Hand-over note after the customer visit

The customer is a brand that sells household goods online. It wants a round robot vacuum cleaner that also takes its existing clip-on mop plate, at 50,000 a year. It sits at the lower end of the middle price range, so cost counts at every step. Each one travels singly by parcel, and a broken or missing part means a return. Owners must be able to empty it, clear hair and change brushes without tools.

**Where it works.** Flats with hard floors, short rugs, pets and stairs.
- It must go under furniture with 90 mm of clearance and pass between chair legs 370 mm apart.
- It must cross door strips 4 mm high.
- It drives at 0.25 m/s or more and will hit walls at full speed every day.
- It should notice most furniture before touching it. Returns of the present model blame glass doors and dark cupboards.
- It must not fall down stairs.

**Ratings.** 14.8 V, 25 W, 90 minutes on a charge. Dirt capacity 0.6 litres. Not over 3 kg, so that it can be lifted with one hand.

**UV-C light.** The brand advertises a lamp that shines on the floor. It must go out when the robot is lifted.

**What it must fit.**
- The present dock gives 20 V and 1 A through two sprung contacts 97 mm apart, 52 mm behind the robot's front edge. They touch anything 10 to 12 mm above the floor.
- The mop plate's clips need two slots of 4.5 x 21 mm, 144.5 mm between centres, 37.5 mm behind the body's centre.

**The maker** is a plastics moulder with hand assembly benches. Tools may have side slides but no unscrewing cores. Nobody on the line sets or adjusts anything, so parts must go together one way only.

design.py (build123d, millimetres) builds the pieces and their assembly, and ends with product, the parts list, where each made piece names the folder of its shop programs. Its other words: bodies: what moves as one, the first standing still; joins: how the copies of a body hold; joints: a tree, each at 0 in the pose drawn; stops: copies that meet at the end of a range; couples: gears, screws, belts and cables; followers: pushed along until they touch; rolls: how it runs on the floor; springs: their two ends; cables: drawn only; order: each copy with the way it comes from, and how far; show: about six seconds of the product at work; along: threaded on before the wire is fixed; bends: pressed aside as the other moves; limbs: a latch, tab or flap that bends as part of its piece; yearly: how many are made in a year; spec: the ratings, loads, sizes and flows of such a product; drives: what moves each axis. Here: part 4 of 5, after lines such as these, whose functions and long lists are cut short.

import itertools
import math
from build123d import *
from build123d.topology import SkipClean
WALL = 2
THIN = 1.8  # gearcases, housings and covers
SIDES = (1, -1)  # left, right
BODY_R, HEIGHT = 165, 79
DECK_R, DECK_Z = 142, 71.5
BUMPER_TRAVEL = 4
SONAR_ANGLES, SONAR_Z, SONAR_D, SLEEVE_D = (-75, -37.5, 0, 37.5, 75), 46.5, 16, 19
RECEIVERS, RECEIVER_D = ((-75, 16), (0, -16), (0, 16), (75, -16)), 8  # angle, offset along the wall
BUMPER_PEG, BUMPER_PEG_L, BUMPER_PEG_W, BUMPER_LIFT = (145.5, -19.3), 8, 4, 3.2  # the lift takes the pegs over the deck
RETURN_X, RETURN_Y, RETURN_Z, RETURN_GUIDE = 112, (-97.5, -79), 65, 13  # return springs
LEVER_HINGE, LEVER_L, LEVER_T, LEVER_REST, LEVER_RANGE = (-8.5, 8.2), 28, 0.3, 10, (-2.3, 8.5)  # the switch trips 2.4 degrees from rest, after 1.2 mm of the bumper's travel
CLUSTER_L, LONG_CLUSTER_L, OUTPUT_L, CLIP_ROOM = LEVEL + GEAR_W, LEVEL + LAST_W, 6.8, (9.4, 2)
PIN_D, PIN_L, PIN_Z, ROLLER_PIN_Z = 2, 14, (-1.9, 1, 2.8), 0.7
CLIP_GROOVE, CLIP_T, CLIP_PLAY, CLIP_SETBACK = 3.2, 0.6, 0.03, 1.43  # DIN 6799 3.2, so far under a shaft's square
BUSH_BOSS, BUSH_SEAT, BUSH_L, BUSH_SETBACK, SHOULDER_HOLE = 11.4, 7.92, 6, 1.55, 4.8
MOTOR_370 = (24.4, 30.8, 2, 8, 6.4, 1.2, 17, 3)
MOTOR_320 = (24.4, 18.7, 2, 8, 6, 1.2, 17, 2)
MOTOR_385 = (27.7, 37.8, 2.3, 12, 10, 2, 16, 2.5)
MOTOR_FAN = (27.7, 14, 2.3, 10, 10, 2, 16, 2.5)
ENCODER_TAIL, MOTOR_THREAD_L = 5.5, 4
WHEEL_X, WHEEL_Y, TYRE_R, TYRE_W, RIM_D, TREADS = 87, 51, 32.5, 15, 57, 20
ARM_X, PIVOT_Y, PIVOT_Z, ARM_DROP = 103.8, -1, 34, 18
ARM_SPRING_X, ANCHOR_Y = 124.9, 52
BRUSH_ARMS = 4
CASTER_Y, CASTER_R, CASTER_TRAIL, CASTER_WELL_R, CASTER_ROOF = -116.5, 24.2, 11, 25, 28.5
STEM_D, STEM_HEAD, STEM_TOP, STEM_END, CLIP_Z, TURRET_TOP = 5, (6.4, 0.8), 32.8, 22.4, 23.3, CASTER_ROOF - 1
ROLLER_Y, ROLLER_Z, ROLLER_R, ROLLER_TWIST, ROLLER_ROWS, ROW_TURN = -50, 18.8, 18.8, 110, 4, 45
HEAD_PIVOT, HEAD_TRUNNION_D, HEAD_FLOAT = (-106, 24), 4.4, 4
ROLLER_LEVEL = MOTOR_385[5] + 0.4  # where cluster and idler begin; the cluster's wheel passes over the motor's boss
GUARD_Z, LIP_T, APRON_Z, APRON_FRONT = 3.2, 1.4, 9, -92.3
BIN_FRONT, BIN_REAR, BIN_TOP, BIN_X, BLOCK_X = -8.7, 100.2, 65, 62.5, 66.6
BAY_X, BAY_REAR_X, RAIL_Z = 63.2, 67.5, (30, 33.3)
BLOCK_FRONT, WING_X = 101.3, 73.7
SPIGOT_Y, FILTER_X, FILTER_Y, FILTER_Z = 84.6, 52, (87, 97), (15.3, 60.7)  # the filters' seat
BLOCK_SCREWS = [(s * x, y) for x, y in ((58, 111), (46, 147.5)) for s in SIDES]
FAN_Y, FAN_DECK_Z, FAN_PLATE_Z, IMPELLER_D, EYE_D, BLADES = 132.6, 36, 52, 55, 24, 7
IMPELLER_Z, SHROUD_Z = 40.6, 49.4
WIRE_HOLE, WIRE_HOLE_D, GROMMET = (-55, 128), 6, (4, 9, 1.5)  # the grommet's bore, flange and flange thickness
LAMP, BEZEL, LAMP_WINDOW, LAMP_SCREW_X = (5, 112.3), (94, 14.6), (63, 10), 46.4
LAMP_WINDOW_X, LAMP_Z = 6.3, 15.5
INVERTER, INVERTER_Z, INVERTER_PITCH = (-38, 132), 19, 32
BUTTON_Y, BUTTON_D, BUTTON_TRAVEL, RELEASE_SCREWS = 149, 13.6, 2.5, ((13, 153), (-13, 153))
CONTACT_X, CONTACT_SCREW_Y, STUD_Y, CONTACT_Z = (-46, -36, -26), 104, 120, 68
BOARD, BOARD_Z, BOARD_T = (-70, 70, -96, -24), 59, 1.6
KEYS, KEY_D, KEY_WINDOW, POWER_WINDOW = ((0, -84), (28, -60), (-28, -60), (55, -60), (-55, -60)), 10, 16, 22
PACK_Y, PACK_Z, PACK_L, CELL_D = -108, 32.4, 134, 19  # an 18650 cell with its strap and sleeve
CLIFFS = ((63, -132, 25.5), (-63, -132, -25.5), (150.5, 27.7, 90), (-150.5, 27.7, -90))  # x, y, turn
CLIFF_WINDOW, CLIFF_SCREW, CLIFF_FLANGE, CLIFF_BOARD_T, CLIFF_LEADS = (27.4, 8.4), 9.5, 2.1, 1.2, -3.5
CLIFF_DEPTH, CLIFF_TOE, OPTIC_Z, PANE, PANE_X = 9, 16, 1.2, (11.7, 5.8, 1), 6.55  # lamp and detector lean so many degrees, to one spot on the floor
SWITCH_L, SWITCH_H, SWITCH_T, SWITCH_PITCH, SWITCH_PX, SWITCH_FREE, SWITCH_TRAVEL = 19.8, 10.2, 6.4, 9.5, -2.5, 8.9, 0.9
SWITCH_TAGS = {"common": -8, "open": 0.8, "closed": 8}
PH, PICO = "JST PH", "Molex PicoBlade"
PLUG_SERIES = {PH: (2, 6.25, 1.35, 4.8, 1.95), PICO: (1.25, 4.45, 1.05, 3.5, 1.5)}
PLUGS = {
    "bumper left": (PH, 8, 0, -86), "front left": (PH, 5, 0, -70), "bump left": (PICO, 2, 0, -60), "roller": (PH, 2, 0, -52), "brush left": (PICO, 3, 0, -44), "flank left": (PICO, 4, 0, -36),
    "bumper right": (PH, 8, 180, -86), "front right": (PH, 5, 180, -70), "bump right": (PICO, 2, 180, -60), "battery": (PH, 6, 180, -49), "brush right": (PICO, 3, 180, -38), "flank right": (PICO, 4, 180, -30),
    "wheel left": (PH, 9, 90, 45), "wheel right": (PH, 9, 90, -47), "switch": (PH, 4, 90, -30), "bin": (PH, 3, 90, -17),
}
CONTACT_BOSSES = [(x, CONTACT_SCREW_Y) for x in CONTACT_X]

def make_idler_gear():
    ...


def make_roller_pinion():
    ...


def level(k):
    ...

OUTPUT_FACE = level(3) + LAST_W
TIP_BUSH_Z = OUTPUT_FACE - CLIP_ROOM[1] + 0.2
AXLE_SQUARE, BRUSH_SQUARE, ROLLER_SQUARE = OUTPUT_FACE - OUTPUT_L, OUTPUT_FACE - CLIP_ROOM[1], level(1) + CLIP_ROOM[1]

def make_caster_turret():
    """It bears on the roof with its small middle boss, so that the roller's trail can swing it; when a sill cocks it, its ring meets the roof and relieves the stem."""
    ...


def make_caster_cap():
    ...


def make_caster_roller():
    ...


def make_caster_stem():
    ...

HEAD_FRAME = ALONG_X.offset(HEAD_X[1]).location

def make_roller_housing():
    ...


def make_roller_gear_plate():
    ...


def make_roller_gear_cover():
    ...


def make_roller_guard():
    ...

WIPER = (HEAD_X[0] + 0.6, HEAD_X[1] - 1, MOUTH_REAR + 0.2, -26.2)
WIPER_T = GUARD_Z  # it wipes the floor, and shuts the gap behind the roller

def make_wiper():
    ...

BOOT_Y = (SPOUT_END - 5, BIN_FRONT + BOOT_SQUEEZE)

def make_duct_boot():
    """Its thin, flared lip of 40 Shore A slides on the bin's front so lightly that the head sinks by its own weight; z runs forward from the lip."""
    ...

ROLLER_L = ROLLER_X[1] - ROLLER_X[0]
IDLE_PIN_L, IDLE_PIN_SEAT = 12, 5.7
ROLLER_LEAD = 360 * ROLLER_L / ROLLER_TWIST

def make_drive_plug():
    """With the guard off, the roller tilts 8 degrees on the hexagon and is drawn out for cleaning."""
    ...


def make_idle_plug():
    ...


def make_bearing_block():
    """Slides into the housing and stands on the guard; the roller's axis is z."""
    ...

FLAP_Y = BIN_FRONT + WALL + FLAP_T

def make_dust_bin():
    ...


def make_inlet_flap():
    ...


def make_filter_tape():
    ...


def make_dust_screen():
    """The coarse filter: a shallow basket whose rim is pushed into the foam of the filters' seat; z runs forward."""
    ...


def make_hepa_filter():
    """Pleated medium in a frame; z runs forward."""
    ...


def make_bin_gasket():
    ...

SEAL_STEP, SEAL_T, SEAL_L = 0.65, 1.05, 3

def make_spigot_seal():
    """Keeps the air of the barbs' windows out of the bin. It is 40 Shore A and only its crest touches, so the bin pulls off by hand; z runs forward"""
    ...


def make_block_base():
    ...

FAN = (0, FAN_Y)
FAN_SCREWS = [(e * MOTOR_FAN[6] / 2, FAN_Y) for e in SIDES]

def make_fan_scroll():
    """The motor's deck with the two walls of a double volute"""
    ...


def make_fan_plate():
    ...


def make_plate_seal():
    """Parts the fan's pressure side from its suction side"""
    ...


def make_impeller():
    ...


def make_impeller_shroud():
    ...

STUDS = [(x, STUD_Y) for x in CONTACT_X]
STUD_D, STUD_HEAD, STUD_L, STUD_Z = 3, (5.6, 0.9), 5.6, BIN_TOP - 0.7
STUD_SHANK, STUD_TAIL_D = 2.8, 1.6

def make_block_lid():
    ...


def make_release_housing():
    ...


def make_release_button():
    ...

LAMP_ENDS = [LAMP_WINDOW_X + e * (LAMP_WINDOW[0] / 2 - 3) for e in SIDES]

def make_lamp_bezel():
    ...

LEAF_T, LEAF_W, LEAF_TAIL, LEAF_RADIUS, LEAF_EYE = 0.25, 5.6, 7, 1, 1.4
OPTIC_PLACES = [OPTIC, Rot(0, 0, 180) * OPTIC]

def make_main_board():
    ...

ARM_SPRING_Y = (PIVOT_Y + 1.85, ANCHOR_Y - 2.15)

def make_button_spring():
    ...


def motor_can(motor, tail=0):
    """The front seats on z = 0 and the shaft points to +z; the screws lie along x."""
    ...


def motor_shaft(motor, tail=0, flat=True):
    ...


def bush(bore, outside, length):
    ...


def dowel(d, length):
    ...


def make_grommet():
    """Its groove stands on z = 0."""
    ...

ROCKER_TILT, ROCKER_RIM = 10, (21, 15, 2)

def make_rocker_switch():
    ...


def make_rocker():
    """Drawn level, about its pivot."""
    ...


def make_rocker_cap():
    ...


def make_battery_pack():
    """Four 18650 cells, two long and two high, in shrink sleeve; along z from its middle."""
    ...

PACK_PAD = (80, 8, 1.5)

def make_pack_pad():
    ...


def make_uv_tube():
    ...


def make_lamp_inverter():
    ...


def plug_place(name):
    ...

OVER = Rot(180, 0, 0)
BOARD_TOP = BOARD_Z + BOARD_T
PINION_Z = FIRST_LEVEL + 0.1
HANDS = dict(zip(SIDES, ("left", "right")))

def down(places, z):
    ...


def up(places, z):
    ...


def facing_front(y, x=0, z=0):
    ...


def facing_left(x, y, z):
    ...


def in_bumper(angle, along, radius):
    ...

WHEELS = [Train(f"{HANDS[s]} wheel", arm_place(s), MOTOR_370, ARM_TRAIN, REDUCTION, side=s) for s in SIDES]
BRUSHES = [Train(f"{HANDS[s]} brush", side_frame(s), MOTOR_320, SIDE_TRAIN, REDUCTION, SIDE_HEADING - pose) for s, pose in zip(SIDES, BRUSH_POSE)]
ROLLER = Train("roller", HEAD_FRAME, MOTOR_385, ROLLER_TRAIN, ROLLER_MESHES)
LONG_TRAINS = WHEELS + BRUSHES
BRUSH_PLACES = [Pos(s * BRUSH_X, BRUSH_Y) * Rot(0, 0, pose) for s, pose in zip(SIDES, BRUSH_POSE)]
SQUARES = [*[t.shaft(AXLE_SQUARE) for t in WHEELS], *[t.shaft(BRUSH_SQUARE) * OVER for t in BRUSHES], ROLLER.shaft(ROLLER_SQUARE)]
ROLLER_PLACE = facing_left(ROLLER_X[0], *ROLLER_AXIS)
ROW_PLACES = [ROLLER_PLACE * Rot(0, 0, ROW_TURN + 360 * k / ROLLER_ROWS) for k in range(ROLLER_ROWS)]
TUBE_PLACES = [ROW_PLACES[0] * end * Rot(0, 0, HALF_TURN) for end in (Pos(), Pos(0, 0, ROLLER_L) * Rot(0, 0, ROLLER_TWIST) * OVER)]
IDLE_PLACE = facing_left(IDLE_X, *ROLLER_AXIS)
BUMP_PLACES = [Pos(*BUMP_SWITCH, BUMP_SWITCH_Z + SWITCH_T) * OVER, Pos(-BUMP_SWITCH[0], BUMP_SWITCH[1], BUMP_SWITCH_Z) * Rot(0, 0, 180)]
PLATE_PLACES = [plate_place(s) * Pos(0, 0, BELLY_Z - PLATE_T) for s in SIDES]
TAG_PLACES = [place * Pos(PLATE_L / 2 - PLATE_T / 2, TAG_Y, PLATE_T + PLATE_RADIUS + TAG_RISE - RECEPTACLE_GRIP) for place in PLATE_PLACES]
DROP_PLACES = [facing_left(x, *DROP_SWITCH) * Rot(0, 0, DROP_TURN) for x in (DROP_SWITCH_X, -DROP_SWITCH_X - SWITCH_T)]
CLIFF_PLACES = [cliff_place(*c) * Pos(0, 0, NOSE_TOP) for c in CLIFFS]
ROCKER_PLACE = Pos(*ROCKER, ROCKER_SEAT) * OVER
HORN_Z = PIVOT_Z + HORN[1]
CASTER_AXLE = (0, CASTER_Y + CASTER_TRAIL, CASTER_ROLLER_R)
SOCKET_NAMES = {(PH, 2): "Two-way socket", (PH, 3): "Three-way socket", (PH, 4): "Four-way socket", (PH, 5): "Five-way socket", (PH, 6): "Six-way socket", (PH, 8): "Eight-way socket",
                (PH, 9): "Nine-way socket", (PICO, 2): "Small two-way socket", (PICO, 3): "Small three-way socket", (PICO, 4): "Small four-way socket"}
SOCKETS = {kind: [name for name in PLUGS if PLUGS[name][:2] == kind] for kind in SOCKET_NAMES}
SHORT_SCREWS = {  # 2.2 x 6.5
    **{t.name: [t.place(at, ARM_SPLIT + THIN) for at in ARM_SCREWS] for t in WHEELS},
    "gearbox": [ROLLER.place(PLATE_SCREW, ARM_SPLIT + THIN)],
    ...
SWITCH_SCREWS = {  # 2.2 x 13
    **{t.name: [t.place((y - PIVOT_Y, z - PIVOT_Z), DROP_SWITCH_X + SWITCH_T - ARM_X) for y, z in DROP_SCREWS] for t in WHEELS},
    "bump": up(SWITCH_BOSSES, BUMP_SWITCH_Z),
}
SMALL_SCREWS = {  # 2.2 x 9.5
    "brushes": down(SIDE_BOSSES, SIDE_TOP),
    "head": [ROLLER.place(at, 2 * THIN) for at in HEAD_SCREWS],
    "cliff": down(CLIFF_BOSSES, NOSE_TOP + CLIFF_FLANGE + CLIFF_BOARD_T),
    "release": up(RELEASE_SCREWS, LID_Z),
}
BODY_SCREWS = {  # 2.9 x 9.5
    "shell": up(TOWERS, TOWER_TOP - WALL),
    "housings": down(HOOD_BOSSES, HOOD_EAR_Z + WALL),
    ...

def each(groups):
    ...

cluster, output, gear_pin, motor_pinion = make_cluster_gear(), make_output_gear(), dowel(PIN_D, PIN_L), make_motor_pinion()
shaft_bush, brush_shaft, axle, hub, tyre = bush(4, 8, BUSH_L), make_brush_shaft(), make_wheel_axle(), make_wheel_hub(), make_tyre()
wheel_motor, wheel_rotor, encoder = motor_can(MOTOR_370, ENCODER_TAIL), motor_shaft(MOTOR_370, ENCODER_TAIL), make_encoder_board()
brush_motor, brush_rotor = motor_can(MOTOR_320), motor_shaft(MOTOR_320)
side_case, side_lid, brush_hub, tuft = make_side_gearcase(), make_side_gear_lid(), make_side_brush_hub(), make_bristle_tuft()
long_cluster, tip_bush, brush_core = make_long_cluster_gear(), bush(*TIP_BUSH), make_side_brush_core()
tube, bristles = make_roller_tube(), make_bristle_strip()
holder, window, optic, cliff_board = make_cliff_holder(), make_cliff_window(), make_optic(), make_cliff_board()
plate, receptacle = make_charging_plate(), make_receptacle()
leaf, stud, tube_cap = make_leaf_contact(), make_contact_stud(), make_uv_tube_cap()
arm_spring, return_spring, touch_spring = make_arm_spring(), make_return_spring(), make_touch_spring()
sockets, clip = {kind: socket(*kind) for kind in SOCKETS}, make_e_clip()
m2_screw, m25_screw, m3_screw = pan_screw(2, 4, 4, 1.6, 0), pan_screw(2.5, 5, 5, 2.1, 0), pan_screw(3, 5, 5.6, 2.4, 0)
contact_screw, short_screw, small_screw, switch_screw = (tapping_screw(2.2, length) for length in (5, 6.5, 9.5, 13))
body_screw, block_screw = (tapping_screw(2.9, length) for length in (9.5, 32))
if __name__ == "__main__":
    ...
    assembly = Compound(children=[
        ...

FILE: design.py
        *[facing_front(ARM_SPRING_Y[1], s * ARM_SPRING_X, HORN_Z) * arm_spring for s in SIDES],  # Arm spring
        *[t.can() * wheel_motor for t in WHEELS],  # Wheel motor
        *[t.gear(0, 0) * wheel_rotor for t in WHEELS],  # Wheel motor rotor
        *[t.can() * encoder for t in WHEELS],  # Wheel encoder
        *[t.gear(4, AXLE_SQUARE) * axle for t in WHEELS],  # Wheel axle
        *[t.gear(4, TIP_BUSH_Z) * tip_bush for t in WHEELS],  # Tip bush
        *[t.gear(4, WHEEL_X - ARM_X) * hub for t in WHEELS],  # Wheel hub
        *[t.gear(4, WHEEL_X - ARM_X) * tyre for t in WHEELS],  # Tyre
        *[t.frame * side_case for t in BRUSHES],  # Side gearcase
        *[t.frame * side_lid for t in BRUSHES],  # Side gear lid
        *[t.can() * brush_motor for t in BRUSHES],  # Brush motor
        *[t.gear(0, 0) * brush_rotor for t in BRUSHES],  # Brush motor rotor
        *[place * brush_core for place in BRUSH_PLACES],  # Side brush core
        *[place * brush_hub for place in BRUSH_PLACES],  # Side brush hub
        *[place * Rot(0, 0, 360 * k / BRUSH_ARMS) * tuft for place in BRUSH_PLACES for k in range(BRUSH_ARMS)],  # Bristle tuft
        *[t.gear(0, PINION_Z) * motor_pinion for t in LONG_TRAINS],  # Motor pinion
        *[t.gear(k + 1, level(k)) * cluster for t in LONG_TRAINS for k in range(2)],  # Cluster gear
        *[place * long_cluster for place in [t.gear(3, level(2)) for t in LONG_TRAINS] + [ROLLER.gear(1, ROLLER_LEVEL)]],  # Long cluster gear
        *[place * gear_pin for place in [t.gear(k + 1, PIN_Z[k]) for t in LONG_TRAINS for k in range(3)] + [ROLLER.gear(k, ROLLER_PIN_Z) for k in (1, 2)]],  # Gear pin
        *[place * output for place in [t.gear(4, OUTPUT_FACE) * OVER for t in LONG_TRAINS] + [ROLLER.gear(3, level(1))]],  # Output gear
        *[place * brush_shaft for place in [t.gear(4, BRUSH_SQUARE) * OVER for t in BRUSHES] + [ROLLER.gear(3, ROLLER_SQUARE)]],  # Brush shaft
        *[place * Pos(0, 0, -BUSH_SETBACK - BUSH_L) * shaft_bush for place in SQUARES],  # Shaft bush
        *[place * clip for place in [square * Pos(0, 0, -CLIP_SETBACK) for square in SQUARES] + [Pos(0, CASTER_Y, CLIP_Z)]],  # Shaft clip
        Pos() * make_roller_housing(),  # Roller housing-1
        HEAD_FRAME * make_roller_gear_plate(),  # Roller gear plate-1
        HEAD_FRAME * make_roller_gear_cover(),  # Roller gear cover-1
        ROLLER.can() * motor_can(MOTOR_385),  # Roller motor-1
        ROLLER.gear(0, 0) * motor_shaft(MOTOR_385),  # Roller motor rotor-1
        ROLLER.gear(0, PINION_Z) * make_roller_pinion(),  # Roller pinion-1
        ROLLER.gear(2, ROLLER_LEVEL + LONG_CLUSTER_L) * OVER * make_idler_gear(),  # Idler gear-1
        *[place * tube for place in TUBE_PLACES],  # Roller tube
        *[place * bristles for place in ROW_PLACES],  # Bristle strip
        ROLLER_PLACE * Pos(0, 0, ROLLER_L) * OVER * make_drive_plug(),  # Drive plug-1
        ROLLER_PLACE * make_idle_plug(),  # Idle plug-1
        ROLLER_PLACE * Pos(0, 0, IDLE_PIN_SEAT - IDLE_PIN_L) * dowel(3, IDLE_PIN_L),  # Idle pin-1
        IDLE_PLACE * make_bearing_block(),  # Bearing block-1
        IDLE_PLACE * Pos(0, 0, 0.2) * bush(3, 6, 4),  # Idle bush-1
        Pos() * make_roller_guard(),  # Roller guard-1
        Pos(sum(WIPER[:2]) / 2, sum(WIPER[2:]) / 2, GUARD_Z - WIPER_T) * make_wiper(),  # Wiper-1
        facing_front(BOOT_Y[1]) * make_duct_boot(),  # Duct boot-1
        Pos(0, CASTER_Y) * make_caster_turret(),  # Caster turret-1
        Pos(0, CASTER_Y) * make_caster_cap(),  # Caster cap-1
        Pos(0, CASTER_Y) * make_caster_stem(),  # Caster stem-1
        facing_left(*CASTER_AXLE) * make_caster_roller(),  # Caster roller-1
        facing_left(*CASTER_AXLE) * Pos(0, 0, -10) * dowel(3, 20),  # Caster axle-1
        Pos() * make_dust_bin(),  # Dust bin-1
        facing_front(FLAP_Y) * make_inlet_flap(),  # Inlet flap-1
        facing_front(FILTER_Y[0]) * make_dust_screen(),  # Dust screen-1
        facing_front(FILTER_Y[1]) * make_hepa_filter(),  # HEPA filter-1
        facing_front(FILTER_Y[1] - 0.2) * make_filter_tape(),  # Filter tape-1
        facing_front(BLOCK_FRONT) * make_bin_gasket(),  # Bin gasket-1
        facing_front(SPIGOT_Y + SEAL_L) * make_spigot_seal(),  # Spigot seal-1
        Pos() * make_block_base(),  # Fan block base-1
        Pos() * make_fan_scroll(),  # Fan scroll-1
        Pos() * make_fan_plate(),  # Fan inlet plate-1
        Pos(0, 0, FAN_PLATE_Z) * make_plate_seal(),  # Plate seal-1
        Pos(*WIRE_HOLE, FAN_PLATE_Z) * make_grommet(),  # Grommet-1
        Pos() * make_block_lid(),  # Fan block lid-1
        Pos(*FAN, FAN_DECK_Z) * motor_can(MOTOR_FAN),  # Fan motor-1
        Pos(*FAN, FAN_DECK_Z) * motor_shaft(MOTOR_FAN, flat=False),  # Fan motor rotor-1
        Pos(*FAN, IMPELLER_Z) * make_impeller(),  # Impeller-1
        Pos(*FAN, SHROUD_Z) * make_impeller_shroud(),  # Impeller shroud-1
        Pos() * make_release_housing(),  # Release housing-1
        Pos() * make_release_button(),  # Release button-1
        Pos(0, BUTTON_Y, BIN_TOP) * make_button_spring(),  # Button spring-1
        Pos() * make_lamp_bezel(),  # Lamp bezel-1
        Pos(0, LAMP[1], LAMP_Z) * make_uv_tube(),  # UV tube-1
        *[Pos(x, LAMP[1], LAMP_Z) * Rot(0, 0, turn) * tube_cap for x, turn in zip(LAMP_ENDS, (0, 180))],  # UV tube cap
        Pos(*INVERTER, INVERTER_Z) * make_lamp_inverter(),  # Lamp inverter-1
        *[place * stud for place in down(STUDS, STUD_Z)],  # Contact stud
        *[place * Rot(0, 0, 90) * leaf for place in down(CONTACT_BOSSES, CONTACT_Z - LEAF_T)],  # Leaf contact
        Pos(0, 0, BOARD_Z) * make_main_board(),  # Main board-1
        *[plug_place(name) * sockets[PH, 2] for name in SOCKETS[PH, 2]],  # Two-way socket
        *[plug_place(name) * sockets[PH, 3] for name in SOCKETS[PH, 3]],  # Three-way socket
        *[plug_place(name) * sockets[PH, 4] for name in SOCKETS[PH, 4]],  # Four-way socket
        *[plug_place(name) * sockets[PH, 5] for name in SOCKETS[PH, 5]],  # Five-way socket
        *[plug_place(name) * sockets[PH, 6] for name in SOCKETS[PH, 6]],  # Six-way socket
        *[plug_place(name) * sockets[PH, 8] for name in SOCKETS[PH, 8]],  # Eight-way socket
        *[plug_place(name) * sockets[PH, 9] for name in SOCKETS[PH, 9]],  # Nine-way socket
        *[plug_place(name) * sockets[PICO, 2] for name in SOCKETS[PICO, 2]],  # Small two-way socket
        *[plug_place(name) * sockets[PICO, 3] for name in SOCKETS[PICO, 3]],  # Small three-way socket
        *[plug_place(name) * sockets[PICO, 4] for name in SOCKETS[PICO, 4]],  # Small four-way socket
        *[place * touch_spring for place in down(KEYS, BOARD_TOP)],  # Touch spring
        facing_left(0, PACK_Y, PACK_Z + CELL_D) * make_battery_pack(),  # Battery pack-1
        Pos(0, PACK_Y, DECK_Z - PACK_PAD[2]) * make_pack_pad(),  # Pack pad-1
        *[place * plate for place in PLATE_PLACES],  # Charging plate
        *[place * receptacle for place in TAG_PLACES],  # Receptacle
        *[place * holder for place in CLIFF_PLACES],  # Cliff holder
        *[place * Pos(e * PANE_X, 0, -CLIFF_DEPTH) * window for place in CLIFF_PLACES for e in SIDES],  # Cliff window
        *[place * OPTIC_PLACES[0] * optic for place in CLIFF_PLACES],  # Cliff lamp
        *[place * OPTIC_PLACES[1] * optic for place in CLIFF_PLACES],  # Cliff detector
        *[place * Pos(0, 0, CLIFF_FLANGE) * cliff_board for place in CLIFF_PLACES],  # Cliff board
        ROCKER_PLACE * make_rocker_switch(),  # Power switch-1
        ROCKER_PLACE * Pos(0, 0, 1) * Rot(0, ROCKER_TILT, 0) * make_rocker(),  # Power rocker-1
        ROCKER_PLACE * make_rocker_cap(),  # Switch cap-1
        *[place * m3_screw for t in WHEELS for place in t.screws()],  # Motor screw M3
        *[place * m2_screw for t in BRUSHES for place in t.screws()],  # Motor screw M2
        *[place * m25_screw for place in ROLLER.screws() + down(FAN_SCREWS, FAN_DECK_Z + WALL)],  # Motor screw M2.5
        *[place * contact_screw for place in up(CONTACT_BOSSES, CONTACT_Z - LEAF_T)],  # Contact screw
        *[place * short_screw for place in each(SHORT_SCREWS)],  # Short screw
        *[place * small_screw for place in each(SMALL_SCREWS)],  # Small screw
        *[place * switch_screw for place in each(SWITCH_SCREWS)],  # Switch screw
        *[place * body_screw for place in each(BODY_SCREWS)],  # Body screw
        *[place * block_screw for place in down(BLOCK_SCREWS, FAN_PLATE_Z + THIN + 1.6)],  # Block screw
    ])


# The product's lists
def copies(name, first, last=None):
    return [f"{name}-{n}" for n in range(first, (last or first) + 1)]


def numbered(name, groups):
    count = itertools.count(1)
    return {key: [f"{name}-{next(count)}" for _ in places] for key, places in groups.items()}


def xyz(place, x=0, y=0, z=0):
    return [round(c, 3) for c in (place * Pos(x, y, z)).position]


def way(place, x=0, y=0, z=0):
    return [round(b - a, 3) for a, b in zip(xyz(place), xyz(place, x, y, z))]


def made(folder, material, finish, **more):
    return {"folder": folder, "material": material, "finish": finish, **more}


def bought(name, finish, material, grams, **more):
    return {"bought": name, "finish": finish, "material": material, "grams": grams, **more}


def motor(name, sizes, grams, shaft=0.45):
    """The can with its two tapped holes, and the rotor."""
    holes = [{"male": False, "d": sizes[7], "pitch": {2: 0.4, 2.5: 0.45, 3: 0.5}[sizes[7]], "from": [e * sizes[6] / 2, 0, 0], "to": [e * sizes[6] / 2, 0, -MOTOR_THREAD_L]} for e in SIDES]
    return bought(name, "zinc steel", "steel", grams - shaft, threads=holes), bought(name, "steel", "steel", shaft)


def hinge(name, on, at, axis, **more):
    return {"name": name, "type": "hinge", "on": on, "moves": name, "at": list(at), "axis": list(axis), **more}


def slide(name, on, at, axis, start, end, **more):
    return {"name": name, "type": "slide", "on": on, "moves": name, "at": list(at), "axis": list(axis), "range": [start, end], **more}


def put(names, towards=None, travel=40, **more):
    step = {"put": [names] if isinstance(names, str) else names, **more}
    return {**step, "from": list(towards), "travel": travel} if towards else step


def group(name, *steps):
    return {"group": name, "steps": list(steps)}


ABOVE, BELOW, LEFT, RIGHT, FRONT, REAR = (0, 0, 1), (0, 0, -1), (1, 0, 0), (-1, 0, 0), (0, -1, 0), (0, 1, 0)
SHORT, SMALL, BODY = numbered("Short screw", SHORT_SCREWS), numbered("Small screw", SMALL_SCREWS), numbered("Body screw", BODY_SCREWS)
SWITCH = numbered("Switch screw", SWITCH_SCREWS)
SOCKET_COPIES = [copy for kind, name in SOCKET_NAMES.items() for copy in copies(name, 1, len(SOCKETS[kind]))]
SLEEVES, TRANSDUCERS, EYES = copies("Sonar sleeve", 1, 5), copies("Ultrasonic transducer", 1, 5), copies("Infrared receiver", 1, 4)
STRIP_COPIES, BUFFERS, RECEPTACLES = copies("Bristle strip", 1, ROLLER_ROWS), copies("Buffer", 1, 2), copies("Receptacle", 1, 2)
LEAVES, STUD_COPIES, TUBE_CAPS = copies("Leaf contact", 1, 3), copies("Contact stud", 1, 3), copies("UV tube cap", 1, 2)
BLACK, GREY, MID_GREY, WHITE, SOFT = "#1b1b20 plastic", "#46504f plastic", "#66696a plastic", "#e8e6de plastic", "black rubber"
POM = "acetal (POM)"
WHEEL_MOTOR = "brushed DC motor 370, 12 V, 6000 rpm, with Hall encoder"
MICROSWITCH = "microswitch KW11, pin plunger, gold contacts, 0.1 A, 1.5 N"
LEVER_SWITCH = "microswitch KW11, 28 mm hinge lever, gold contacts, 0.1 A, 0.3 N"
POWER_SWITCH = "rocker switch KCD1, 21 x 15, one pole, 6 A"
UV_LAMP = "cold-cathode UV-C tube 6 x 55, 1 W, with potted rubber end caps and 3 kV silicone leads"

pieces = {
    "Chassis": made("chassis", "ABS", GREY),
    "Top shell": made("top_shell", "ABS", BLACK),
    "Top disc": made("top_disc", "acrylic", "#050506 plastic"),  # smoked: it looks black, and keys and digits shine through it
    "Board tray": made("board_tray", "ABS", GREY),
    "Bumper": made("bumper", "ABS", BLACK),
    "Bumper strip": made("bumper_strip", "ABS", BLACK),
    "Bumper mesh": made("bumper_mesh", "steel DC01", "black paint"),
    "Sonar sleeve": made("sonar_sleeve", "silicone", SOFT),
    "Ultrasonic transducer": bought("ultrasonic transducer 40 kHz, 16 mm", "#3a3a3c paint", "aluminium", 2.5),
    "Infrared receiver": bought("infrared receiver 38 kHz, 3.3 V, in 8 mm panel holder", "#101014 plastic", "PC", 0.8),
    "Return spring": made("return_spring", "spring steel", "steel"),
    "Buffer": bought("self-adhesive rubber buffer 10 x 6, 45 Shore A", SOFT, "rubber", 0.5),
    "Bump switch": bought(LEVER_SWITCH, "black plastic", "PBT", 1.9),
    "Bump switch lever": bought(LEVER_SWITCH, "stainless steel", "stainless steel", 0.35),
    "Microswitch": bought(MICROSWITCH, "black plastic", "PBT", 1.9),
    "Microswitch plunger": bought(MICROSWITCH, "red plastic", "PBT", 0.012),
    **{f"{hand.title()} {name}": made(f"{name.replace(' ', '_')}_{hand}", material, finish) for hand in HANDS.values()
       for names, material, finish in ((("wheel housing", "wheel cover"), "ABS", GREY), (("inner gearcase", "outer gearcase"), "PA6-GF30", MID_GREY)) for name in names},
    "Arm spring": made("arm_spring", "spring steel", "steel"),
    **dict(zip(("Wheel motor", "Wheel motor rotor"), motor(WHEEL_MOTOR, MOTOR_370, 58, 3))),
    "Wheel encoder": bought(WHEEL_MOTOR, "green plastic", "FR4", 2),
    "Wheel axle": made("wheel_axle", "cold-heading steel C10C", "zinc steel"),
    "Tip bush": bought("sintered bronze bush 2.5 x 5 x 3", "bronze", "sintered bronze", 0.3),
    "Wheel hub": made("wheel_hub", "ABS", MID_GREY),
    "Tyre": made("tyre", "TPE", "#c9c8c2 plastic"),
    "Side gearcase": made("side_gearcase", "ABS", GREY),
    "Side gear lid": made("side_gear_lid", "ABS", GREY),
    **dict(zip(("Brush motor", "Brush motor rotor"), motor("brushed DC motor 320, 12 V, 8800 rpm", MOTOR_320, 30, 0.27))),
    "Side brush core": made("side_brush_core", "ABS", "#6d7473 plastic"),
    "Side brush hub": made("side_brush_hub", "TPE", "#6d7473 plastic"),
    "Bristle tuft": bought("tuft of nylon bristles, 0.2 x 50, fused at the root", "black plastic", "PA6", 0.3, flexible=True),
    "Motor pinion": made("motor_pinion", "brass C360", "brass"),
    "Cluster gear": made("cluster_gear", POM, WHITE),
    "Long cluster gear": made("long_cluster_gear", POM, WHITE),
    "Gear pin": {"bought": f"ISO2338 {PIN_D}x{PIN_L}"},
    "Output gear": made("output_gear", POM, WHITE),
    "Brush shaft": made("brush_shaft", "cold-heading steel C10C", "zinc steel"),
    "Shaft bush": bought("sintered bronze bush 4 x 8 x 6", "bronze", "sintered bronze", 1.5),
    "Shaft clip": {"bought": "DIN6799 3.2"},
    "Roller housing": made("roller_housing", "ABS", GREY),
    "Roller gear plate": made("roller_gear_plate", "ABS", MID_GREY),
    "Roller gear cover": made("roller_gear_cover", "ABS", MID_GREY),
    **dict(zip(("Roller motor", "Roller motor rotor"), motor("brushed DC motor RS-385, 12 V, 9500 rpm", MOTOR_385, 75))),
    "Roller pinion": made("roller_pinion", "brass C360", "brass"),
    "Idler gear": made("idler_gear", POM, WHITE),
    "Roller tube": made("roller_tube", "ABS", "#c4c7ca plastic"),
    "Bristle strip": bought("nylon strip brush in a steel back, 13 high, spiral", "#1750c8 plastic", "PA6", 4),
    "Drive plug": made("drive_plug", "ABS", GREY),
    "Idle plug": made("idle_plug", "ABS", GREY),
    "Idle pin": {"bought": f"ISO2338 3x{IDLE_PIN_L}"},
    "Bearing block": made("bearing_block", "ABS", MID_GREY),
    "Idle bush": bought("sintered bronze bush 3 x 6 x 4", "bronze", "sintered bronze", 0.6),
    "Roller guard": made("roller_guard", "ABS", "#55595a plastic"),
    "Wiper": made("wiper", "felt", "#35363a felt"),
    "Duct boot": made("duct_boot", "rubber EPDM", SOFT),
    "Caster turret": made("caster_turret", POM, "#3c4040 plastic"),
    "Caster cap": made("caster_cap", "ABS", "#3c4040 plastic"),
    "Caster stem": made("caster_stem", "cold-heading steel C10C", "zinc steel"),
    "Caster roller": made("caster_roller", POM, "#d2d2cb plastic"),
    "Caster axle": {"bought": "ISO2338 3x20"},
    "Dust bin": made("dust_bin", "PC", "clear"),
    "Inlet flap": made("inlet_flap", "rubber EPDM", "#9a9c9e plastic"),
    "Dust screen": made("dust_screen", "PP", WHITE),
    "HEPA filter": bought("pleated HEPA filter H11, 102 x 43.4 x 10", "white plastic", "PP", 13),
    "Filter tape": bought("self-adhesive foam tape 12 x 1.5", "black foam", "foam", 0.6),
    "Bin gasket": made("bin_gasket", "foam", "black foam"),
    "Spigot seal": made("spigot_seal", "rubber EPDM", SOFT),
    "Fan block base": made("block_base", "ABS", GREY),
    "Fan scroll": made("fan_scroll", "ABS", GREY),
    "Fan inlet plate": made("fan_plate", "ABS", GREY),
    "Plate seal": made("plate_seal", "rubber EPDM", SOFT),
    "Grommet": bought("rubber grommet for a 6 mm hole, 6 x 4, 1.5 mm panel", SOFT, "rubber", 0.23, flexible=True),  # a dab of silicone stops it and holds the wires
    "Fan block lid": made("block_lid", "ABS", BLACK),
    **dict(zip(("Fan motor", "Fan motor rotor"), motor("brushless fan motor 28 x 14, 14.4 V, 12 W, 14000 rpm, knurled shaft, driver built in", MOTOR_FAN, 38))),
    "Impeller": made("impeller", POM, WHITE),
    "Impeller shroud": made("impeller_shroud", POM, WHITE),
    "Release housing": made("release_housing", "ABS", BLACK),
    "Release button": made("release_button", "ABS", BLACK),
    "Button spring": made("button_spring", "spring steel", "steel"),
    "Lamp bezel": made("lamp_bezel", "ABS", "chrome"),
    "UV tube": bought(UV_LAMP, "clear", "glass", 2),
    "UV tube cap": bought(UV_LAMP, "#9a9c9e plastic", "rubber EPDM", 0.35),
    "Lamp inverter": bought("cold-cathode lamp inverter, 12 to 17 V, 1.5 W", "green plastic", "FR4", 8),
    "Contact stud": made("contact_stud", "brass C260", "nickel"),
    "Leaf contact": made("leaf_contact", "phosphor bronze", "nickel", flexible=True),
    "Main board": made("main_board", "FR4", "green plastic"),
    **{name: bought(f"{series} {pins}-way side-entry socket and plug, {2 if series == PH else 1} A", "white plastic", "PA66", (0.2 if series == PH else 0.08) * pins) for (series, pins), name in SOCKET_NAMES.items()},
    "Touch spring": made("touch_spring", "spring steel", "tin"),
    "Battery pack": bought("lithium-ion pack 4S1P 18650, 14.8 V 3400 mAh, with protection board and thermistor", "#2a62b8 plastic", "PVC", 208),
    "Pack pad": made("pack_pad", "foam", "black foam"),
    "Charging plate": made("charging_plate", "brass C260", "nickel", set=True),
    "Receptacle": bought("crimp push-on receptacle 2.8 x 0.5", "tin", "brass", 0.3),
    "Cliff holder": made("cliff_holder", "ABS", BLACK),
    "Cliff window": made("cliff_window", "PC", "#17100f plastic"),
    "Cliff lamp": bought("infrared LED 3 mm, 940 nm, 20 degrees, 0.04 W", "clear", "epoxy", 0.06),
    "Cliff detector": bought("phototransistor SFH309FA, 3 mm, with daylight filter", "black plastic", "epoxy", 0.06),
    "Cliff board": made("cliff_board", "FR4", "green plastic"),
    "Power switch": bought(POWER_SWITCH, "black plastic", "PA66", 3.5),
    "Power rocker": bought(POWER_SWITCH, "black plastic", "PA66", 0.8),
    "Switch cap": bought("splash cap for 21 x 15 rocker switch", "clear", "silicone", 0.8),
    "Motor screw M2": {"bought": "ISO7045 M2x4"},  # all motor screws have a locking patch, which the standard's name leaves out
    "Motor screw M2.5": {"bought": "ISO7045 M2.5x5"},
    "Motor screw M3": {"bought": "ISO7045 M3x5"},
    "Contact screw": {"bought": "TAPPING 2.2x5"},
    "Short screw": {"bought": "TAPPING 2.2x6.5"},
    "Small screw": {"bought": "TAPPING 2.2x9.5"},
    "Switch screw": {"bought": "TAPPING 2.2x13"},
    "Body screw": {"bought": "TAPPING 2.9x9.5"},
    "Block screw": {"bought": "TAPPING 2.9x32"},
}

bodies = {
    "frame": ["Chassis-1"],
    "bumper": ["Bumper-1", "Bumper strip-1", "Bumper mesh-1", *SLEEVES, *TRANSDUCERS, *EYES],
    "head": ["Roller housing-1", "Roller gear plate-1", "Roller gear cover-1", "Roller motor-1", "Roller guard-1", "Wiper-1", "Duct boot-1", "Bearing block-1", "Idle bush-1", "Shaft bush-5",
             *copies("Gear pin", 13, 14), *copies("Motor screw M2.5", 1, 2), *SHORT["gearbox"], *SMALL["head"]],
    "roller": ["Output gear-5", "Brush shaft-3", "Shaft clip-5", "Roller tube-1", "Roller tube-2", "Drive plug-1", "Idle plug-1", "Idle pin-1", *STRIP_COPIES],
    "caster": ["Caster turret-1", "Caster cap-1", "Caster axle-1"],
    "caster roller": ["Caster roller-1"],
    "bin": ["Dust bin-1", "Inlet flap-1", "Dust screen-1", "HEPA filter-1", "Filter tape-1", "Grommet-1", "Bin gasket-1", "Spigot seal-1", "Fan block base-1", "Fan scroll-1", "Fan inlet plate-1", "Plate seal-1", "Fan block lid-1", "Fan motor-1",
            "Release housing-1", "Button spring-1", "Lamp bezel-1", "UV tube-1", *TUBE_CAPS, "Lamp inverter-1", *STUD_COPIES,
            *copies("Motor screw M2.5", 3, 4), *copies("Block screw", 1, 4), *SHORT["inverter"], *SHORT["lamp"], *SMALL["release"]],
    "fan": ["Fan motor rotor-1", "Impeller-1", "Impeller shroud-1"],
    "release": ["Release button-1"],
    "power": ["Power rocker-1"],
}

joins = [
    ["Top disc-1", "Top shell-1", "glue"], ["Pack pad-1", "Top shell-1", "glue"],  # by double-sided tape
    *[[buffer, "Top shell-1", "glue"] for buffer in BUFFERS], *[[part, plate, "press"] for part, plate in zip(RECEPTACLES, copies("Charging plate", 1, 2))],
    ["Caster stem-1", "Chassis-1", "press"], ["Shaft clip-6", "Caster stem-1", "snap"], ["Caster cap-1", "Caster turret-1", "snap"],
    ["Power switch-1", "Chassis-1", "snap"], ["Switch cap-1", "Power switch-1", "press"],
    *[[plate, "Chassis-1", "stake"] for plate in copies("Charging plate", 1, 2)],  # their tabs are folded over, not upset
    *[[part, "Main board-1", "solder"] for part in SOCKET_COPIES + copies("Touch spring", 1, len(KEYS))],
    ["Bumper strip-1", "Bumper-1", "snap"], ["Bumper mesh-1", "Bumper-1", "glue"],
    *[[sleeve, "Bumper-1", "snap"] for sleeve in SLEEVES], *[[eye, "Bumper-1", "glue"] for eye in EYES], *[[can, sleeve, "press"] for can, sleeve in zip(TRANSDUCERS, SLEEVES)],
    ["Roller guard-1", "Roller housing-1", "snap"], ["Wiper-1", "Roller guard-1", "glue"], ["Duct boot-1", "Roller housing-1", "glue"],
    ["Idle bush-1", "Bearing block-1", "press"], ["Shaft bush-5", "Roller gear plate-1", "press"], *[[pin, "Roller gear cover-1", "press"] for pin in copies("Gear pin", 13, 14)],
    ["Roller pinion-1", "Roller motor rotor-1", "glue"],
    ["Output gear-5", "Brush shaft-3", "press"], ["Shaft clip-5", "Brush shaft-3", "snap"], ["Idle pin-1", "Idle plug-1", "press"],
    ["Roller tube-2", "Roller tube-1", "glue"], ["Idle plug-1", "Roller tube-1", "glue"], ["Drive plug-1", "Roller tube-2", "glue"],  # the plugs shut the bristle strips into their channels
    ["Dust bin-1", "Fan block base-1", "snap"], ["Inlet flap-1", "Dust bin-1", "glue"], ["Grommet-1", "Fan inlet plate-1", "snap"], ["Plate seal-1", "Fan inlet plate-1", "glue"],
    *[[part, "Filter tape-1", "press"] for part in ("Dust screen-1", "HEPA filter-1")], *[[seal, "Fan block base-1", "glue"] for seal in ("Bin gasket-1", "Spigot seal-1", "Filter tape-1")],
    ["Impeller-1", "Fan motor rotor-1", "press"], ["Impeller shroud-1", "Impeller-1", "weld"],
    *[[cap, "Lamp bezel-1", "glue"] for cap in TUBE_CAPS], *[[stud, "Fan block lid-1", "press"] for stud in STUD_COPIES],
]
joints = [
    slide("bumper", "frame", (0, -BODY_R, SONAR_Z), REAR, 0, BUMPER_TRAVEL),  # struck on one side it also swings about its other peg, and the near switch trips within 1.5 mm
    hinge("head", "frame", (0, *HEAD_PIVOT), LEFT, range=[0, HEAD_FLOAT]),
    hinge("caster", "frame", (0, CASTER_Y, CASTER_ROOF), ABOVE),  # its stem, and all gears, are greased
    hinge("caster roller", "caster", CASTER_AXLE, LEFT),
    slide("bin", "frame", (0, BIN_REAR, RAIL_Z[0]), REAR, 0, BODY_R - BIN_FRONT, comes_out=True, after={"release": BUTTON_TRAVEL}),
    slide("release", "bin", (0, BUTTON_Y, HEIGHT), BELOW, 0, BUTTON_TRAVEL),
    hinge("fan", "bin", (*FAN, IMPELLER_Z), ABOVE),
    hinge("power", "frame", xyz(ROCKER_PLACE, z=1), way(ROCKER_PLACE, y=-1), range=[0, 2 * ROCKER_TILT], holds_by=["Power rocker-1", "Power switch-1"]),
]
stops = [
    {"joint": "bumper", "at": 0, "between": ["Bumper-1", "Top shell-1"]}, {"joint": "bumper", "at": BUMPER_TRAVEL, "between": ["Bumper-1", "Top shell-1"]},
    {"joint": "head", "at": 0, "between": ["Roller housing-1", "Chassis-1"]}, {"joint": "head", "at": HEAD_FLOAT, "between": ["Roller housing-1", "Board tray-1"]},
    {"joint": "release", "at": 0, "between": ["Release button-1", "Release housing-1"]}, {"joint": "release", "at": BUTTON_TRAVEL, "between": ["Release button-1", "Fan block lid-1"]},
]
springs = [{"copy": "Button spring-1", "from": ["bin", [0, BUTTON_Y, BIN_TOP]], "to": ["release", [0, BUTTON_Y, HEIGHT - THIN]]}]
couples, followers, drives, modules = [], [], [], []


def gear_up(train, on, rotor, gears):
    """Bodies, hinges and couples of a train; gears: its copies from the pinion to the output."""
    names = [f"{train.name} rotor", *[f"{train.name} gear {k}" for k in range(1, len(gears) - 1)], train.name]
    joints.extend(hinge(name, on, xyz(train.gear(k, level(0))), train.axis) for k, name in enumerate(names))
    bodies.update({names[0]: [rotor, gears[0]], **{name: [gear] for name, gear in zip(names[1:-1], gears[1:])}})
    couples.extend({"follows": names[k], "drive": names[k + 1], "ratio": -follower / driver, "between": gears[k:k + 2]} for k, (driver, follower) in reversed(list(enumerate(train.meshes))))


def clip_on(n):
    """An output shaft's clip is lowered beside it and pushed home."""
    return put(f"Shaft clip-{n}", path=[way(SQUARES[n - 1], x=-6), way(SQUARES[n - 1], z=30)])


def gearing_steps(train, n, wall, unit, screws):
    """A motor on its wall, then the pins and gears."""
    out, back = train.axis, [-c for c in train.axis]
    joins.extend([[f"Motor pinion-{n}", unit[1], "glue"], *[[pin, wall, "press"] for pin in copies("Gear pin", 3 * n - 2, 3 * n)]])
    return [put(unit, back), put(screws, out), put(f"Motor pinion-{n}", out), put(copies("Gear pin", 3 * n - 2, 3 * n), out),
            *[put(gear, out) for gear in train_gears(n)[1:-1]]]


def train_gears(n):
    return [f"Motor pinion-{n}", *copies("Cluster gear", 2 * n - 1, 2 * n), f"Long cluster gear-{n}", f"Output gear-{n}"]


for n, train in enumerate(WHEELS, 1):
    s, hand = train.side, HANDS[train.side]
    arm, drop, bump = f"{hand} arm", f"{hand} drop switch", f"{hand} bump switch"
    inner, outer, housing, cover = (f"{hand.title()} {name}-1" for name in ("inner gearcase", "outer gearcase", "wheel housing", "wheel cover"))
    unit, outboard, inboard = [f"Wheel motor-{n}", f"Wheel motor rotor-{n}", f"Wheel encoder-{n}"], (s, 0, 0), (-s, 0, 0)
    screws = copies("Motor screw M3", 2 * n - 1, 2 * n)
    bodies[arm] = [inner, outer, unit[0], unit[2], f"Shaft bush-{n}", f"Tip bush-{n}", *copies("Gear pin", 3 * n - 2, 3 * n), *screws, *SHORT[train.name]]
    bodies[train.name] = [f"Output gear-{n}", f"Wheel axle-{n}", f"Shaft clip-{n}", f"Wheel hub-{n}", f"Tyre-{n}"]
    bodies[drop], bodies[bump] = [f"Microswitch plunger-{n}"], [f"Bump switch lever-{n}"]
    joints += [hinge(arm, "frame", (s * ARM_X, PIVOT_Y, PIVOT_Z), RIGHT, range=[0, ARM_DROP], lifted=True),
               slide(drop, "frame", xyz(DROP_PLACES[n - 1], SWITCH_PX, SWITCH_FREE, SWITCH_T / 2), way(DROP_PLACES[n - 1], y=1), 0, SWITCH_TRAVEL),
               hinge(bump, "frame", xyz(BUMP_PLACES[n - 1], *LEVER_HINGE, SWITCH_T / 2), way(BUMP_PLACES[n - 1], z=-1), range=list(LEVER_RANGE))]
    gear_up(train, arm, unit[1], train_gears(n))
    stops += [{"joint": arm, "at": 0, "between": [inner, housing]}, {"joint": arm, "at": ARM_DROP, "between": [outer, cover]}]
    followers += [{"joint": drop, "between": [*bodies[drop], outer], "toward": 1}, {"joint": bump, "between": [*bodies[bump], "Bumper-1"], "toward": -1}]
    springs += [{"copy": f"Arm spring-{n}", "from": ["frame", [s * ARM_SPRING_X, ARM_SPRING_Y[1], HORN_Z]], "to": [arm, [s * ARM_SPRING_X, ARM_SPRING_Y[0], HORN_Z]]},
                {"copy": f"Return spring-{n}", "from": ["frame", [s * RETURN_X, RETURN_Y[1], RETURN_Z]], "to": ["bumper", [s * RETURN_X, RETURN_Y[0], RETURN_Z]]}]
    joins += [[f"Shaft bush-{n}", inner, "press"], [f"Output gear-{n}", f"Wheel axle-{n}", "press"], [f"Wheel axle-{n}", f"Wheel hub-{n}", "press"], [f"Tyre-{n}", f"Wheel hub-{n}", "overmould"],
              [f"Shaft clip-{n}", f"Wheel axle-{n}", "snap"], [f"Tip bush-{n}", outer, "press"]]
    drives.append({"joint": train.name, "by": unit[:2], "rated": 0.18, "peak": 0.33, "speed": 510})  # 4 mN m at 5000 rpm through 58.8:1; the peak is the driver's 0.43 A
    modules += [
        group(train.name, put(f"Wheel hub-{n}"), put(f"Tyre-{n}", outboard), put(f"Wheel axle-{n}", inboard)),
        group(f"{hand} outer case", put(outer), put(f"Tip bush-{n}", inboard)),
        group(arm, put(inner), put(f"Shaft bush-{n}", outboard), *gearing_steps(train, n, inner, unit, screws), put(f"@{train.name}", inboard), clip_on(n),
              put(f"Output gear-{n}", outboard), put(f"@{hand} outer case", outboard), put(SHORT[train.name], outboard)),
        group(f"{hand} module", put(housing), put(f"@{arm}", BELOW, 70), put(f"Arm spring-{n}", BELOW, 60), put(cover, BELOW), put(BODY[train.name], BELOW),
              put([f"Microswitch-{n}", *bodies[drop]], outboard), put(SWITCH[train.name], outboard)),
    ]

for n, train in enumerate(BRUSHES, 1):
    m, unit, case, shaft, hub = n + 2, [f"Brush motor-{n}", f"Brush motor rotor-{n}"], f"Side gearcase-{n}", f"Brush shaft-{n}", f"Side brush hub-{n}"
    lid, core, tufts = f"Side gear lid-{n}", f"Side brush core-{n}", copies("Bristle tuft", BRUSH_ARMS * (n - 1) + 1, BRUSH_ARMS * n)
    bodies[train.name] = [f"Output gear-{m}", shaft, f"Shaft clip-{m}", core, hub, *tufts]
    gear_up(train, "frame", unit[1], train_gears(m))
    joins += [[f"Shaft bush-{m}", case, "press"], [f"Output gear-{m}", shaft, "press"], [f"Shaft clip-{m}", shaft, "snap"], [core, shaft, "snap"], [hub, core, "overmould"],
              *[[tuft, hub, "glue"] for tuft in tufts]]
    drives.append({"joint": train.name, "by": unit, "rated": 0.035, "peak": 0.15, "speed": 800})  # 0.75 mN m at 7800 rpm through 58.8:1
    modules += [
        group(f"{train.name} case", put(case), put(f"Shaft bush-{m}", ABOVE), put(shaft, BELOW), clip_on(m), put(f"Output gear-{m}", ABOVE)),
        group(f"{train.name} drive", put(lid), *gearing_steps(train, m, lid, unit, copies("Motor screw M2", 2 * n - 1, 2 * n)), put(f"@{train.name} case", BELOW)),
        group(train.name, put(core), put(hub, BELOW), *[put(tuft, way(BRUSH_PLACES[n - 1] * Rot(0, 0, 360 * k / BRUSH_ARMS), 1)) for k, tuft in enumerate(tufts)]),
    ]

for n, place in enumerate(CLIFF_PLACES, 1):
    holder, board, panes, optics = f"Cliff holder-{n}", f"Cliff board-{n}", copies("Cliff window", 2 * n - 1, 2 * n), (f"Cliff lamp-{n}", f"Cliff detector-{n}")
    joins += [*[[pane, holder, "glue"] for pane in panes], *[[optic, board, "solder"] for optic in optics]]
    modules.append(group(f"cliff {n}", put(holder), put(panes, BELOW), *[put(optic, way(place * seat_place, z=1)) for optic, seat_place in zip(optics, OPTIC_PLACES)], put(board, ABOVE)))

gear_up(ROLLER, "head", "Roller motor rotor-1", ["Roller pinion-1", "Long cluster gear-5", "Idler gear-1", "Output gear-5"])
drives += [{"joint": "roller", "by": ["Roller motor-1", "Roller motor rotor-1"], "rated": 0.05, "peak": 0.15, "speed": 6200},  # 8 mN m at 8000 rpm through 7.7:1; the peak is 2 A, for a second
           {"joint": "fan", "by": ["Fan motor-1", "Fan motor rotor-1"], "rated": 0.006, "peak": 0.015, "speed": 84000}]

order = [
    *modules,
    group("roller", put("Roller tube-1"), put("Roller tube-2", LEFT), put(STRIP_COPIES, LEFT, ROLLER_L + 5, lead=round(ROLLER_LEAD, 2), at=xyz(ROLLER_PLACE)),
          put("Drive plug-1", LEFT), put("Idle plug-1", RIGHT), put("Idle pin-1", RIGHT), put("Idle bush-1", RIGHT), put("Bearing block-1", RIGHT)),
    group("gear plate", put("Roller gear plate-1"), put("Shaft bush-5", LEFT), put("Brush shaft-3", RIGHT), clip_on(5), put(["Roller motor-1", "Roller motor rotor-1"], RIGHT), put(copies("Motor screw M2.5", 1, 2), LEFT), put("Roller pinion-1", LEFT),
          put("Output gear-5", LEFT)),
    group("gearbox", put("Roller gear cover-1"), put(copies("Gear pin", 13, 14), RIGHT), put("Idler gear-1", RIGHT), put("Long cluster gear-5", RIGHT), put("@gear plate", RIGHT), put(SHORT["gearbox"], LEFT)),
    group("guard", put("Roller guard-1"), put("Wiper-1", BELOW)),
    group("head", put("Roller housing-1"), put("Duct boot-1", REAR), put("@roller", BELOW, 50), put("@gearbox", LEFT, 50), put(SMALL["head"], LEFT), put("@guard", BELOW)),
    group("board", put("Main board-1"), put(SOCKET_COPIES, ABOVE), put(copies("Touch spring", 1, len(KEYS)), ABOVE)),
    group("shell", put("Top shell-1"), *[put([f"Bump switch-{n}", f"Bump switch lever-{n}"], BELOW, 60) for n in (1, 2)], put(SWITCH["bump"], BELOW, 60),
          put(LEAVES, BELOW, 60), put(copies("Contact screw", 1, 3), BELOW, 60), put("Pack pad-1", BELOW, 60), put(BUFFERS + copies("Return spring", 1, 2), FRONT)),
    group("bumper", put("Bumper-1"), *[put(part, way(in_bumper(angle, 0, 0), z=1)) for parts in (SLEEVES, TRANSDUCERS) for part, angle in zip(parts, SONAR_ANGLES)],
          *[put(eye, way(in_bumper(angle, 0, 0), z=1)) for eye, (angle, _) in zip(EYES, RECEIVERS)], put("Bumper mesh-1", FRONT, 170)),
    group("impeller", put("Impeller-1"), put("Impeller shroud-1", ABOVE)),
    group("fan", put("Fan scroll-1"), put(["Fan motor-1", "Fan motor rotor-1"], BELOW), put(copies("Motor screw M2.5", 3, 4), ABOVE), put("@impeller", ABOVE)),
    group("lamp", put("Lamp bezel-1"), put(["UV tube-1", *TUBE_CAPS], BELOW)),
    group("lid", put("Fan block lid-1"), put(STUD_COPIES, ABOVE), put("Button spring-1", ABOVE), put("Release button-1", ABOVE), put("Release housing-1", ABOVE), put(SMALL["release"], BELOW)),
    group("inlet plate", put("Fan inlet plate-1"), put("Plate seal-1", ABOVE), put("Grommet-1", ABOVE)),
    group("box", put("Dust bin-1"), put("Inlet flap-1", REAR, 120)),
    group("bin", put("Fan block base-1"), put("@lamp", BELOW), put(SHORT["lamp"], BELOW), put("Lamp inverter-1", ABOVE, 60), put(SHORT["inverter"], ABOVE, 60), put("@fan", ABOVE, 60),
          put("@inlet plate", ABOVE), put("@lid", ABOVE), put(copies("Block screw", 1, 4), ABOVE), put("Bin gasket-1", FRONT), put("Spigot seal-1", FRONT),
          put("Filter tape-1", FRONT), put("HEPA filter-1", FRONT), put("Dust screen-1", FRONT), put("@box", FRONT)),
    put("Chassis-1"), put(copies("Charging plate", 1, 2), BELOW), put(RECEPTACLES, ABOVE), put(["Power switch-1", "Power rocker-1"], BELOW), put("Switch cap-1", BELOW),
    *[put(f"@cliff {n}", ABOVE) for n in range(1, len(CLIFFS) + 1)], put(SMALL["cliff"], ABOVE),
    put("Caster stem-1", ABOVE), put("Caster turret-1", BELOW), put("Shaft clip-6", path=[[-6, 0, 0], [0, 0, -30]]),
    group("caster roller", put("Caster roller-1"), put("Caster axle-1", LEFT)), put("@caster roller", BELOW), put("Caster cap-1", BELOW),
    *[put(f"@{t.name} drive", ABOVE, 60) for t in BRUSHES], put(SMALL["brushes"], ABOVE),
    put("@head", ABOVE, 70), put("Board tray-1", ABOVE, 60), put(BODY["tray"], ABOVE), put(BODY["tray rear"], BELOW),
    *[put(f"@{hand} module", ABOVE, 80) for hand in HANDS.values()], put(BODY["housings"], ABOVE, 60),
    put("@board", ABOVE), put(SHORT["board"], ABOVE), put("Battery pack-1", ABOVE, 60), put("@bin", REAR, 180),
    put("@shell", ABOVE, 70), put(BODY["shell"], BELOW, 60),
    put("@bumper", path=[[0, 0, BUMPER_LIFT], [0, -BODY_R, 0]]), put("Bumper strip-1", BELOW),  # it is pushed on against its springs, and its pegs drop into their slots
    put("Top disc-1", ABOVE),  # once the leads of shell and bumper are plugged in through the hatches
    *[put(f"@{t.name}", BELOW) for t in BRUSHES],
]


# Rails, drivers and wiring
#   DOCK  20 V, 1 A from the dock through the two plates and the front plugs to a MAX1873 step-down charger, 16.8 V 0.9 A, which starts by itself;
#         the controller reads the pack's thermistor, and can only stop it
#   BAT   14.8 V from the pack and its protection board, 1.7 A running, 3 A at most, on doubled contacts; through a 3 A fuse and the rocker switch it is VM
#   VM    wheel motors: a DRV8871 each, held to 0.43 A, wheel plugs 1 and 2
#         roller (0.4 A; cut off after a second above 0.9 A, and behind a 1.1 A resettable fuse) and side brush motors (0.08 A): an AO3400A with shunt and diode each,
#         roller and brush plugs; the board crosses the poles of the right brush's socket, so that both brushes sweep inward and their drives, leads included, can change places
#         fan (0.7 A) and lamp inverter (0.08 A): an AO3400A each, bin plug, then leaves and studs, which part when the bin is drawn out
#   3.3 V 0.3 A from an AP63203, fed through diodes by VM or DOCK: controller, touch chip, key lamps, digits; Hall encoders (wheel plugs 3 to 6), drop switches (7 and 8),
#         bump switches (bump plugs), cliff boards (front and flank plugs), transducers and dock receivers (bumper plugs)
# Pin 1 of the battery's plug, pin 3 of the brushes' and pin 9 of the wheels' are blank, so that these fit no other socket; only left and right plugs are alike.
# The 12 V motors are pulsed to 12 V. The rocker switch cuts all drives. The cliff lamps are pulsed, and the controller subtracts what it reads between the pulses.
# The drop switches are closed while the wheels stand on the floor. A dropped wheel or a broken lead opens a transistor in the UV lamp's return,
# and stops the drives through the controller: after 0.3 s going forward, at once in reverse.
ROUTES = {
    "battery": [(-88, -60, 61), (-90, -74, 57), (-84, -89, 58), (-78, -103, 58)],
    "bin": [(-25, -11, 66), (-64, -16, 68), (-70, 5, 64), (-70, 66, 62), (-64, 84, 67), (-52, 89, 69)],
    "brush left": [(86, -45, 63), (99, -45, 63)],
    "brush right": [(-81, -41, 63)],
    "bump left": [(81, -64, 65), (84, -76, 67), (78, -89, 66)],
    "bump right": [(-81, -64, 65), (-84, -76, 67), (-78, -89, 66)],
    "drop left": [(48, -12, 65), (76, -15, 66), (112, -29, 64), (137, -20, 66), (142, 8, 70), (140, 46, 73), (138, 51, 64)],
    "drop right": [(-65, -11, 62), (-111, -28, 55), (-141, -19, 65), (-142, 10, 70), (-138, 45, 72), (-136, 50, 63)],
    "encoder left": [(51, -13, 64), (64, -11, 61), (69, -10, 54)],
    "encoder right": [(-52, -13, 63), (-67, -12, 56), (-70, -12, 50)],
    "fan": [(-41, 133, 60), (-53, 129, 60), (-55, 128, 52), (-51, 129, 31), (-31, 135, 34), (-24, 136, 26)],
    "flank left": [(90, -36, 63), (124, -31, 63), (141, -14, 61), (149, 14, 53), (151, 24, 44)],
    "flank right": [(-89, -34, 64), (-125, -30, 65), (-141, -14, 62), (-149, 15, 51), (-151, 22, 43)],
    "front left": [(83, -76, 60), (80, -97, 56), (73, -117, 52), (68, -128, 43)],
    "front right": [(-79, -76, 58), (-79, -96, 57), (-73, -115, 49), (-66, -129, 41)],
    "inverter": [(-53.5, 127.5, 58.5), (-55, 128, 50), (-54, 127.5, 38.5)],
    "lamp left": [(-16, 123, 30), (5, 114, 34), (29, 112, 31)],
    "lamp right": [(-23, 119, 30)],
    "plate left": [(81, -71, 59), (78, -95, 55), (73, -104, 46), (69, -107.5, 35)],
    "plate right": [(-81, -79, 58), (-81, -94, 57), (-75, -112, 46), (-69, -118, 35)],
    "receiver 1": [(-94, -82, 65), (-117, -66, 55), (-135, -56, 48)],
    "receiver 2": [(-82, -97, 60), (-81, -109, 56), (-57, -122, 48), (-24, -133, 55)],
    "receiver 3": [(83, -94, 58), (82, -107, 57), (63, -122, 44), (21, -132, 50)],
    "receiver 4": [(92, -79, 65), (117, -69, 56), (136, -57, 48)],
    "roller": [(84, -62, 63), (80, -87, 59), (66, -96, 54), (44, -95, 48), (26, -95, 46)],
    "sonar 1": [(-92, -78, 60), (-114, -60, 52), (-127, -46, 48)],
    "sonar 2": [(-84, -83, 63), (-95, -73, 60), (-99, -66, 50), (-90, -72, 44), (-88.5, -90, 45), (-86.5, -106, 46.5)],
    "sonar 3": [(81, -98, 57), (69, -123, 46), (53, -125, 41), (13, -132, 48), (6, -139, 48)],
    "sonar 4": [(84, -85, 63), (95, -75, 60), (99, -66, 50), (90, -72, 44), (88.5, -90, 45), (86.5, -106, 46.5)],
    "sonar 5": [(89, -80, 61), (121, -64, 53), (135, -48, 48)],
    "switch feed": [(-36, -11, 69), (-64, -13, 66), (-70, 7, 62), (-69, 70, 60), (-77, 88, 54), (-81, 94, 47)],
    "switch return": [(-37, -14, 64), (-65, -16, 66), (-72, 7, 59), (-69, 73, 57), (-78, 88, 51), (-85, 92, 46)],
    "wheel left": [(56, -14, 61), (64, -12, 55), (68, -12, 48)],
    "wheel right": [(-46, -13, 62), (-66, -11, 54), (-69, -9, 50)],
}
POWER_WIRE, SIGNAL_WIRE, SHEATHED = 1.2, 0.9, 1.7  # 24 and 28 AWG; three or four cores of 32 AWG in a sheath
PAIR, THREE, FOUR = ("red", "black"), ("red", "black", "yellow"), ("red", "black", "yellow", "white")


def terminal(place, at, along):
    return Vector(xyz(place, *at)), Vector(way(place, *along)).normalized()


def plug_pins(name, *numbers):
    series, pins = PLUGS[name][:2]
    pitch, mouth, _, height, _ = PLUG_SERIES[series]
    return [terminal(plug_place(name), (mouth + 2, (n - (pins + 1) / 2) * pitch, height / 2 + 0.1), LEFT) for n in numbers]


def motor_tags(place, sizes, along):
    return [terminal(Pos(*xyz(place, 0, e * sizes[0] / 3, -sizes[1] - 2.5)), (0, 0, 0), along) for e in SIDES]


def switch_tags(place, contact):
    """The common tag, and the one that is normally open or closed."""
    return [terminal(place, (x, -9.3, SWITCH_T / 2), REAR) for x in (SWITCH_TAGS["common"], SWITCH_TAGS[contact])]


def cliff_pads(place):
    return [terminal(place, (x, CLIFF_LEADS, CLIFF_FLANGE + CLIFF_BOARD_T), BELOW) for x in (-5.4, -1.8, 1.8, 5.4)]


def encoder_pins(train, *across):
    return [terminal(train.can(), (10.6, y, -MOTOR_370[1] - 3.9), RIGHT) for y in across]


def stud_tags(*numbers):
    return [terminal(Pos(*STUDS[n], STUD_Z - STUD_L), (0, STUD_TAIL_D / 2, 1.2), (-0.3, 1, -0.2)) for n in numbers]


def inverter_pads(along, *places):
    return [terminal(Pos(*INVERTER, INVERTER_Z), (x, -6, 1.2), along) for x in places]


def loom(route, d, colours, starts, ends, near="frame", far=None):
    """Wires that run side by side along a route; its last point moves with the far body."""
    line = [sum((at for at, _ in starts), Vector()) / len(starts), *map(Vector, route), sum((at for at, _ in ends), Vector()) / len(ends)]
    across = starts[-1][0] - starts[0][0] if len(starts) > 1 else Vector(0.3, 0.5, 0.8)
    stations = []
    for before, at, after in zip(line, line[1:], line[2:]):
        along = ((at - before).normalized() + (after - at).normalized()).normalized()
        across = (across - along * across.dot(along)).normalized()
        stations.append((at, along, across))
    wires = []
    for k, (colour, start, end) in enumerate(zip(colours, starts, ends)):
        points = [start, *[(at + across * d * (k - (len(starts) - 1) / 2), along) for at, along, across in stations], end]
        on = [near] * (len(points) - 2) + [far or near] * 2
        wires.append({"d": d, "finish": f"{colour} plastic", "through": [[body, *[[round(c, 2) for c in vector] for vector in point]] for body, point in zip(on, points)]})
    return wires
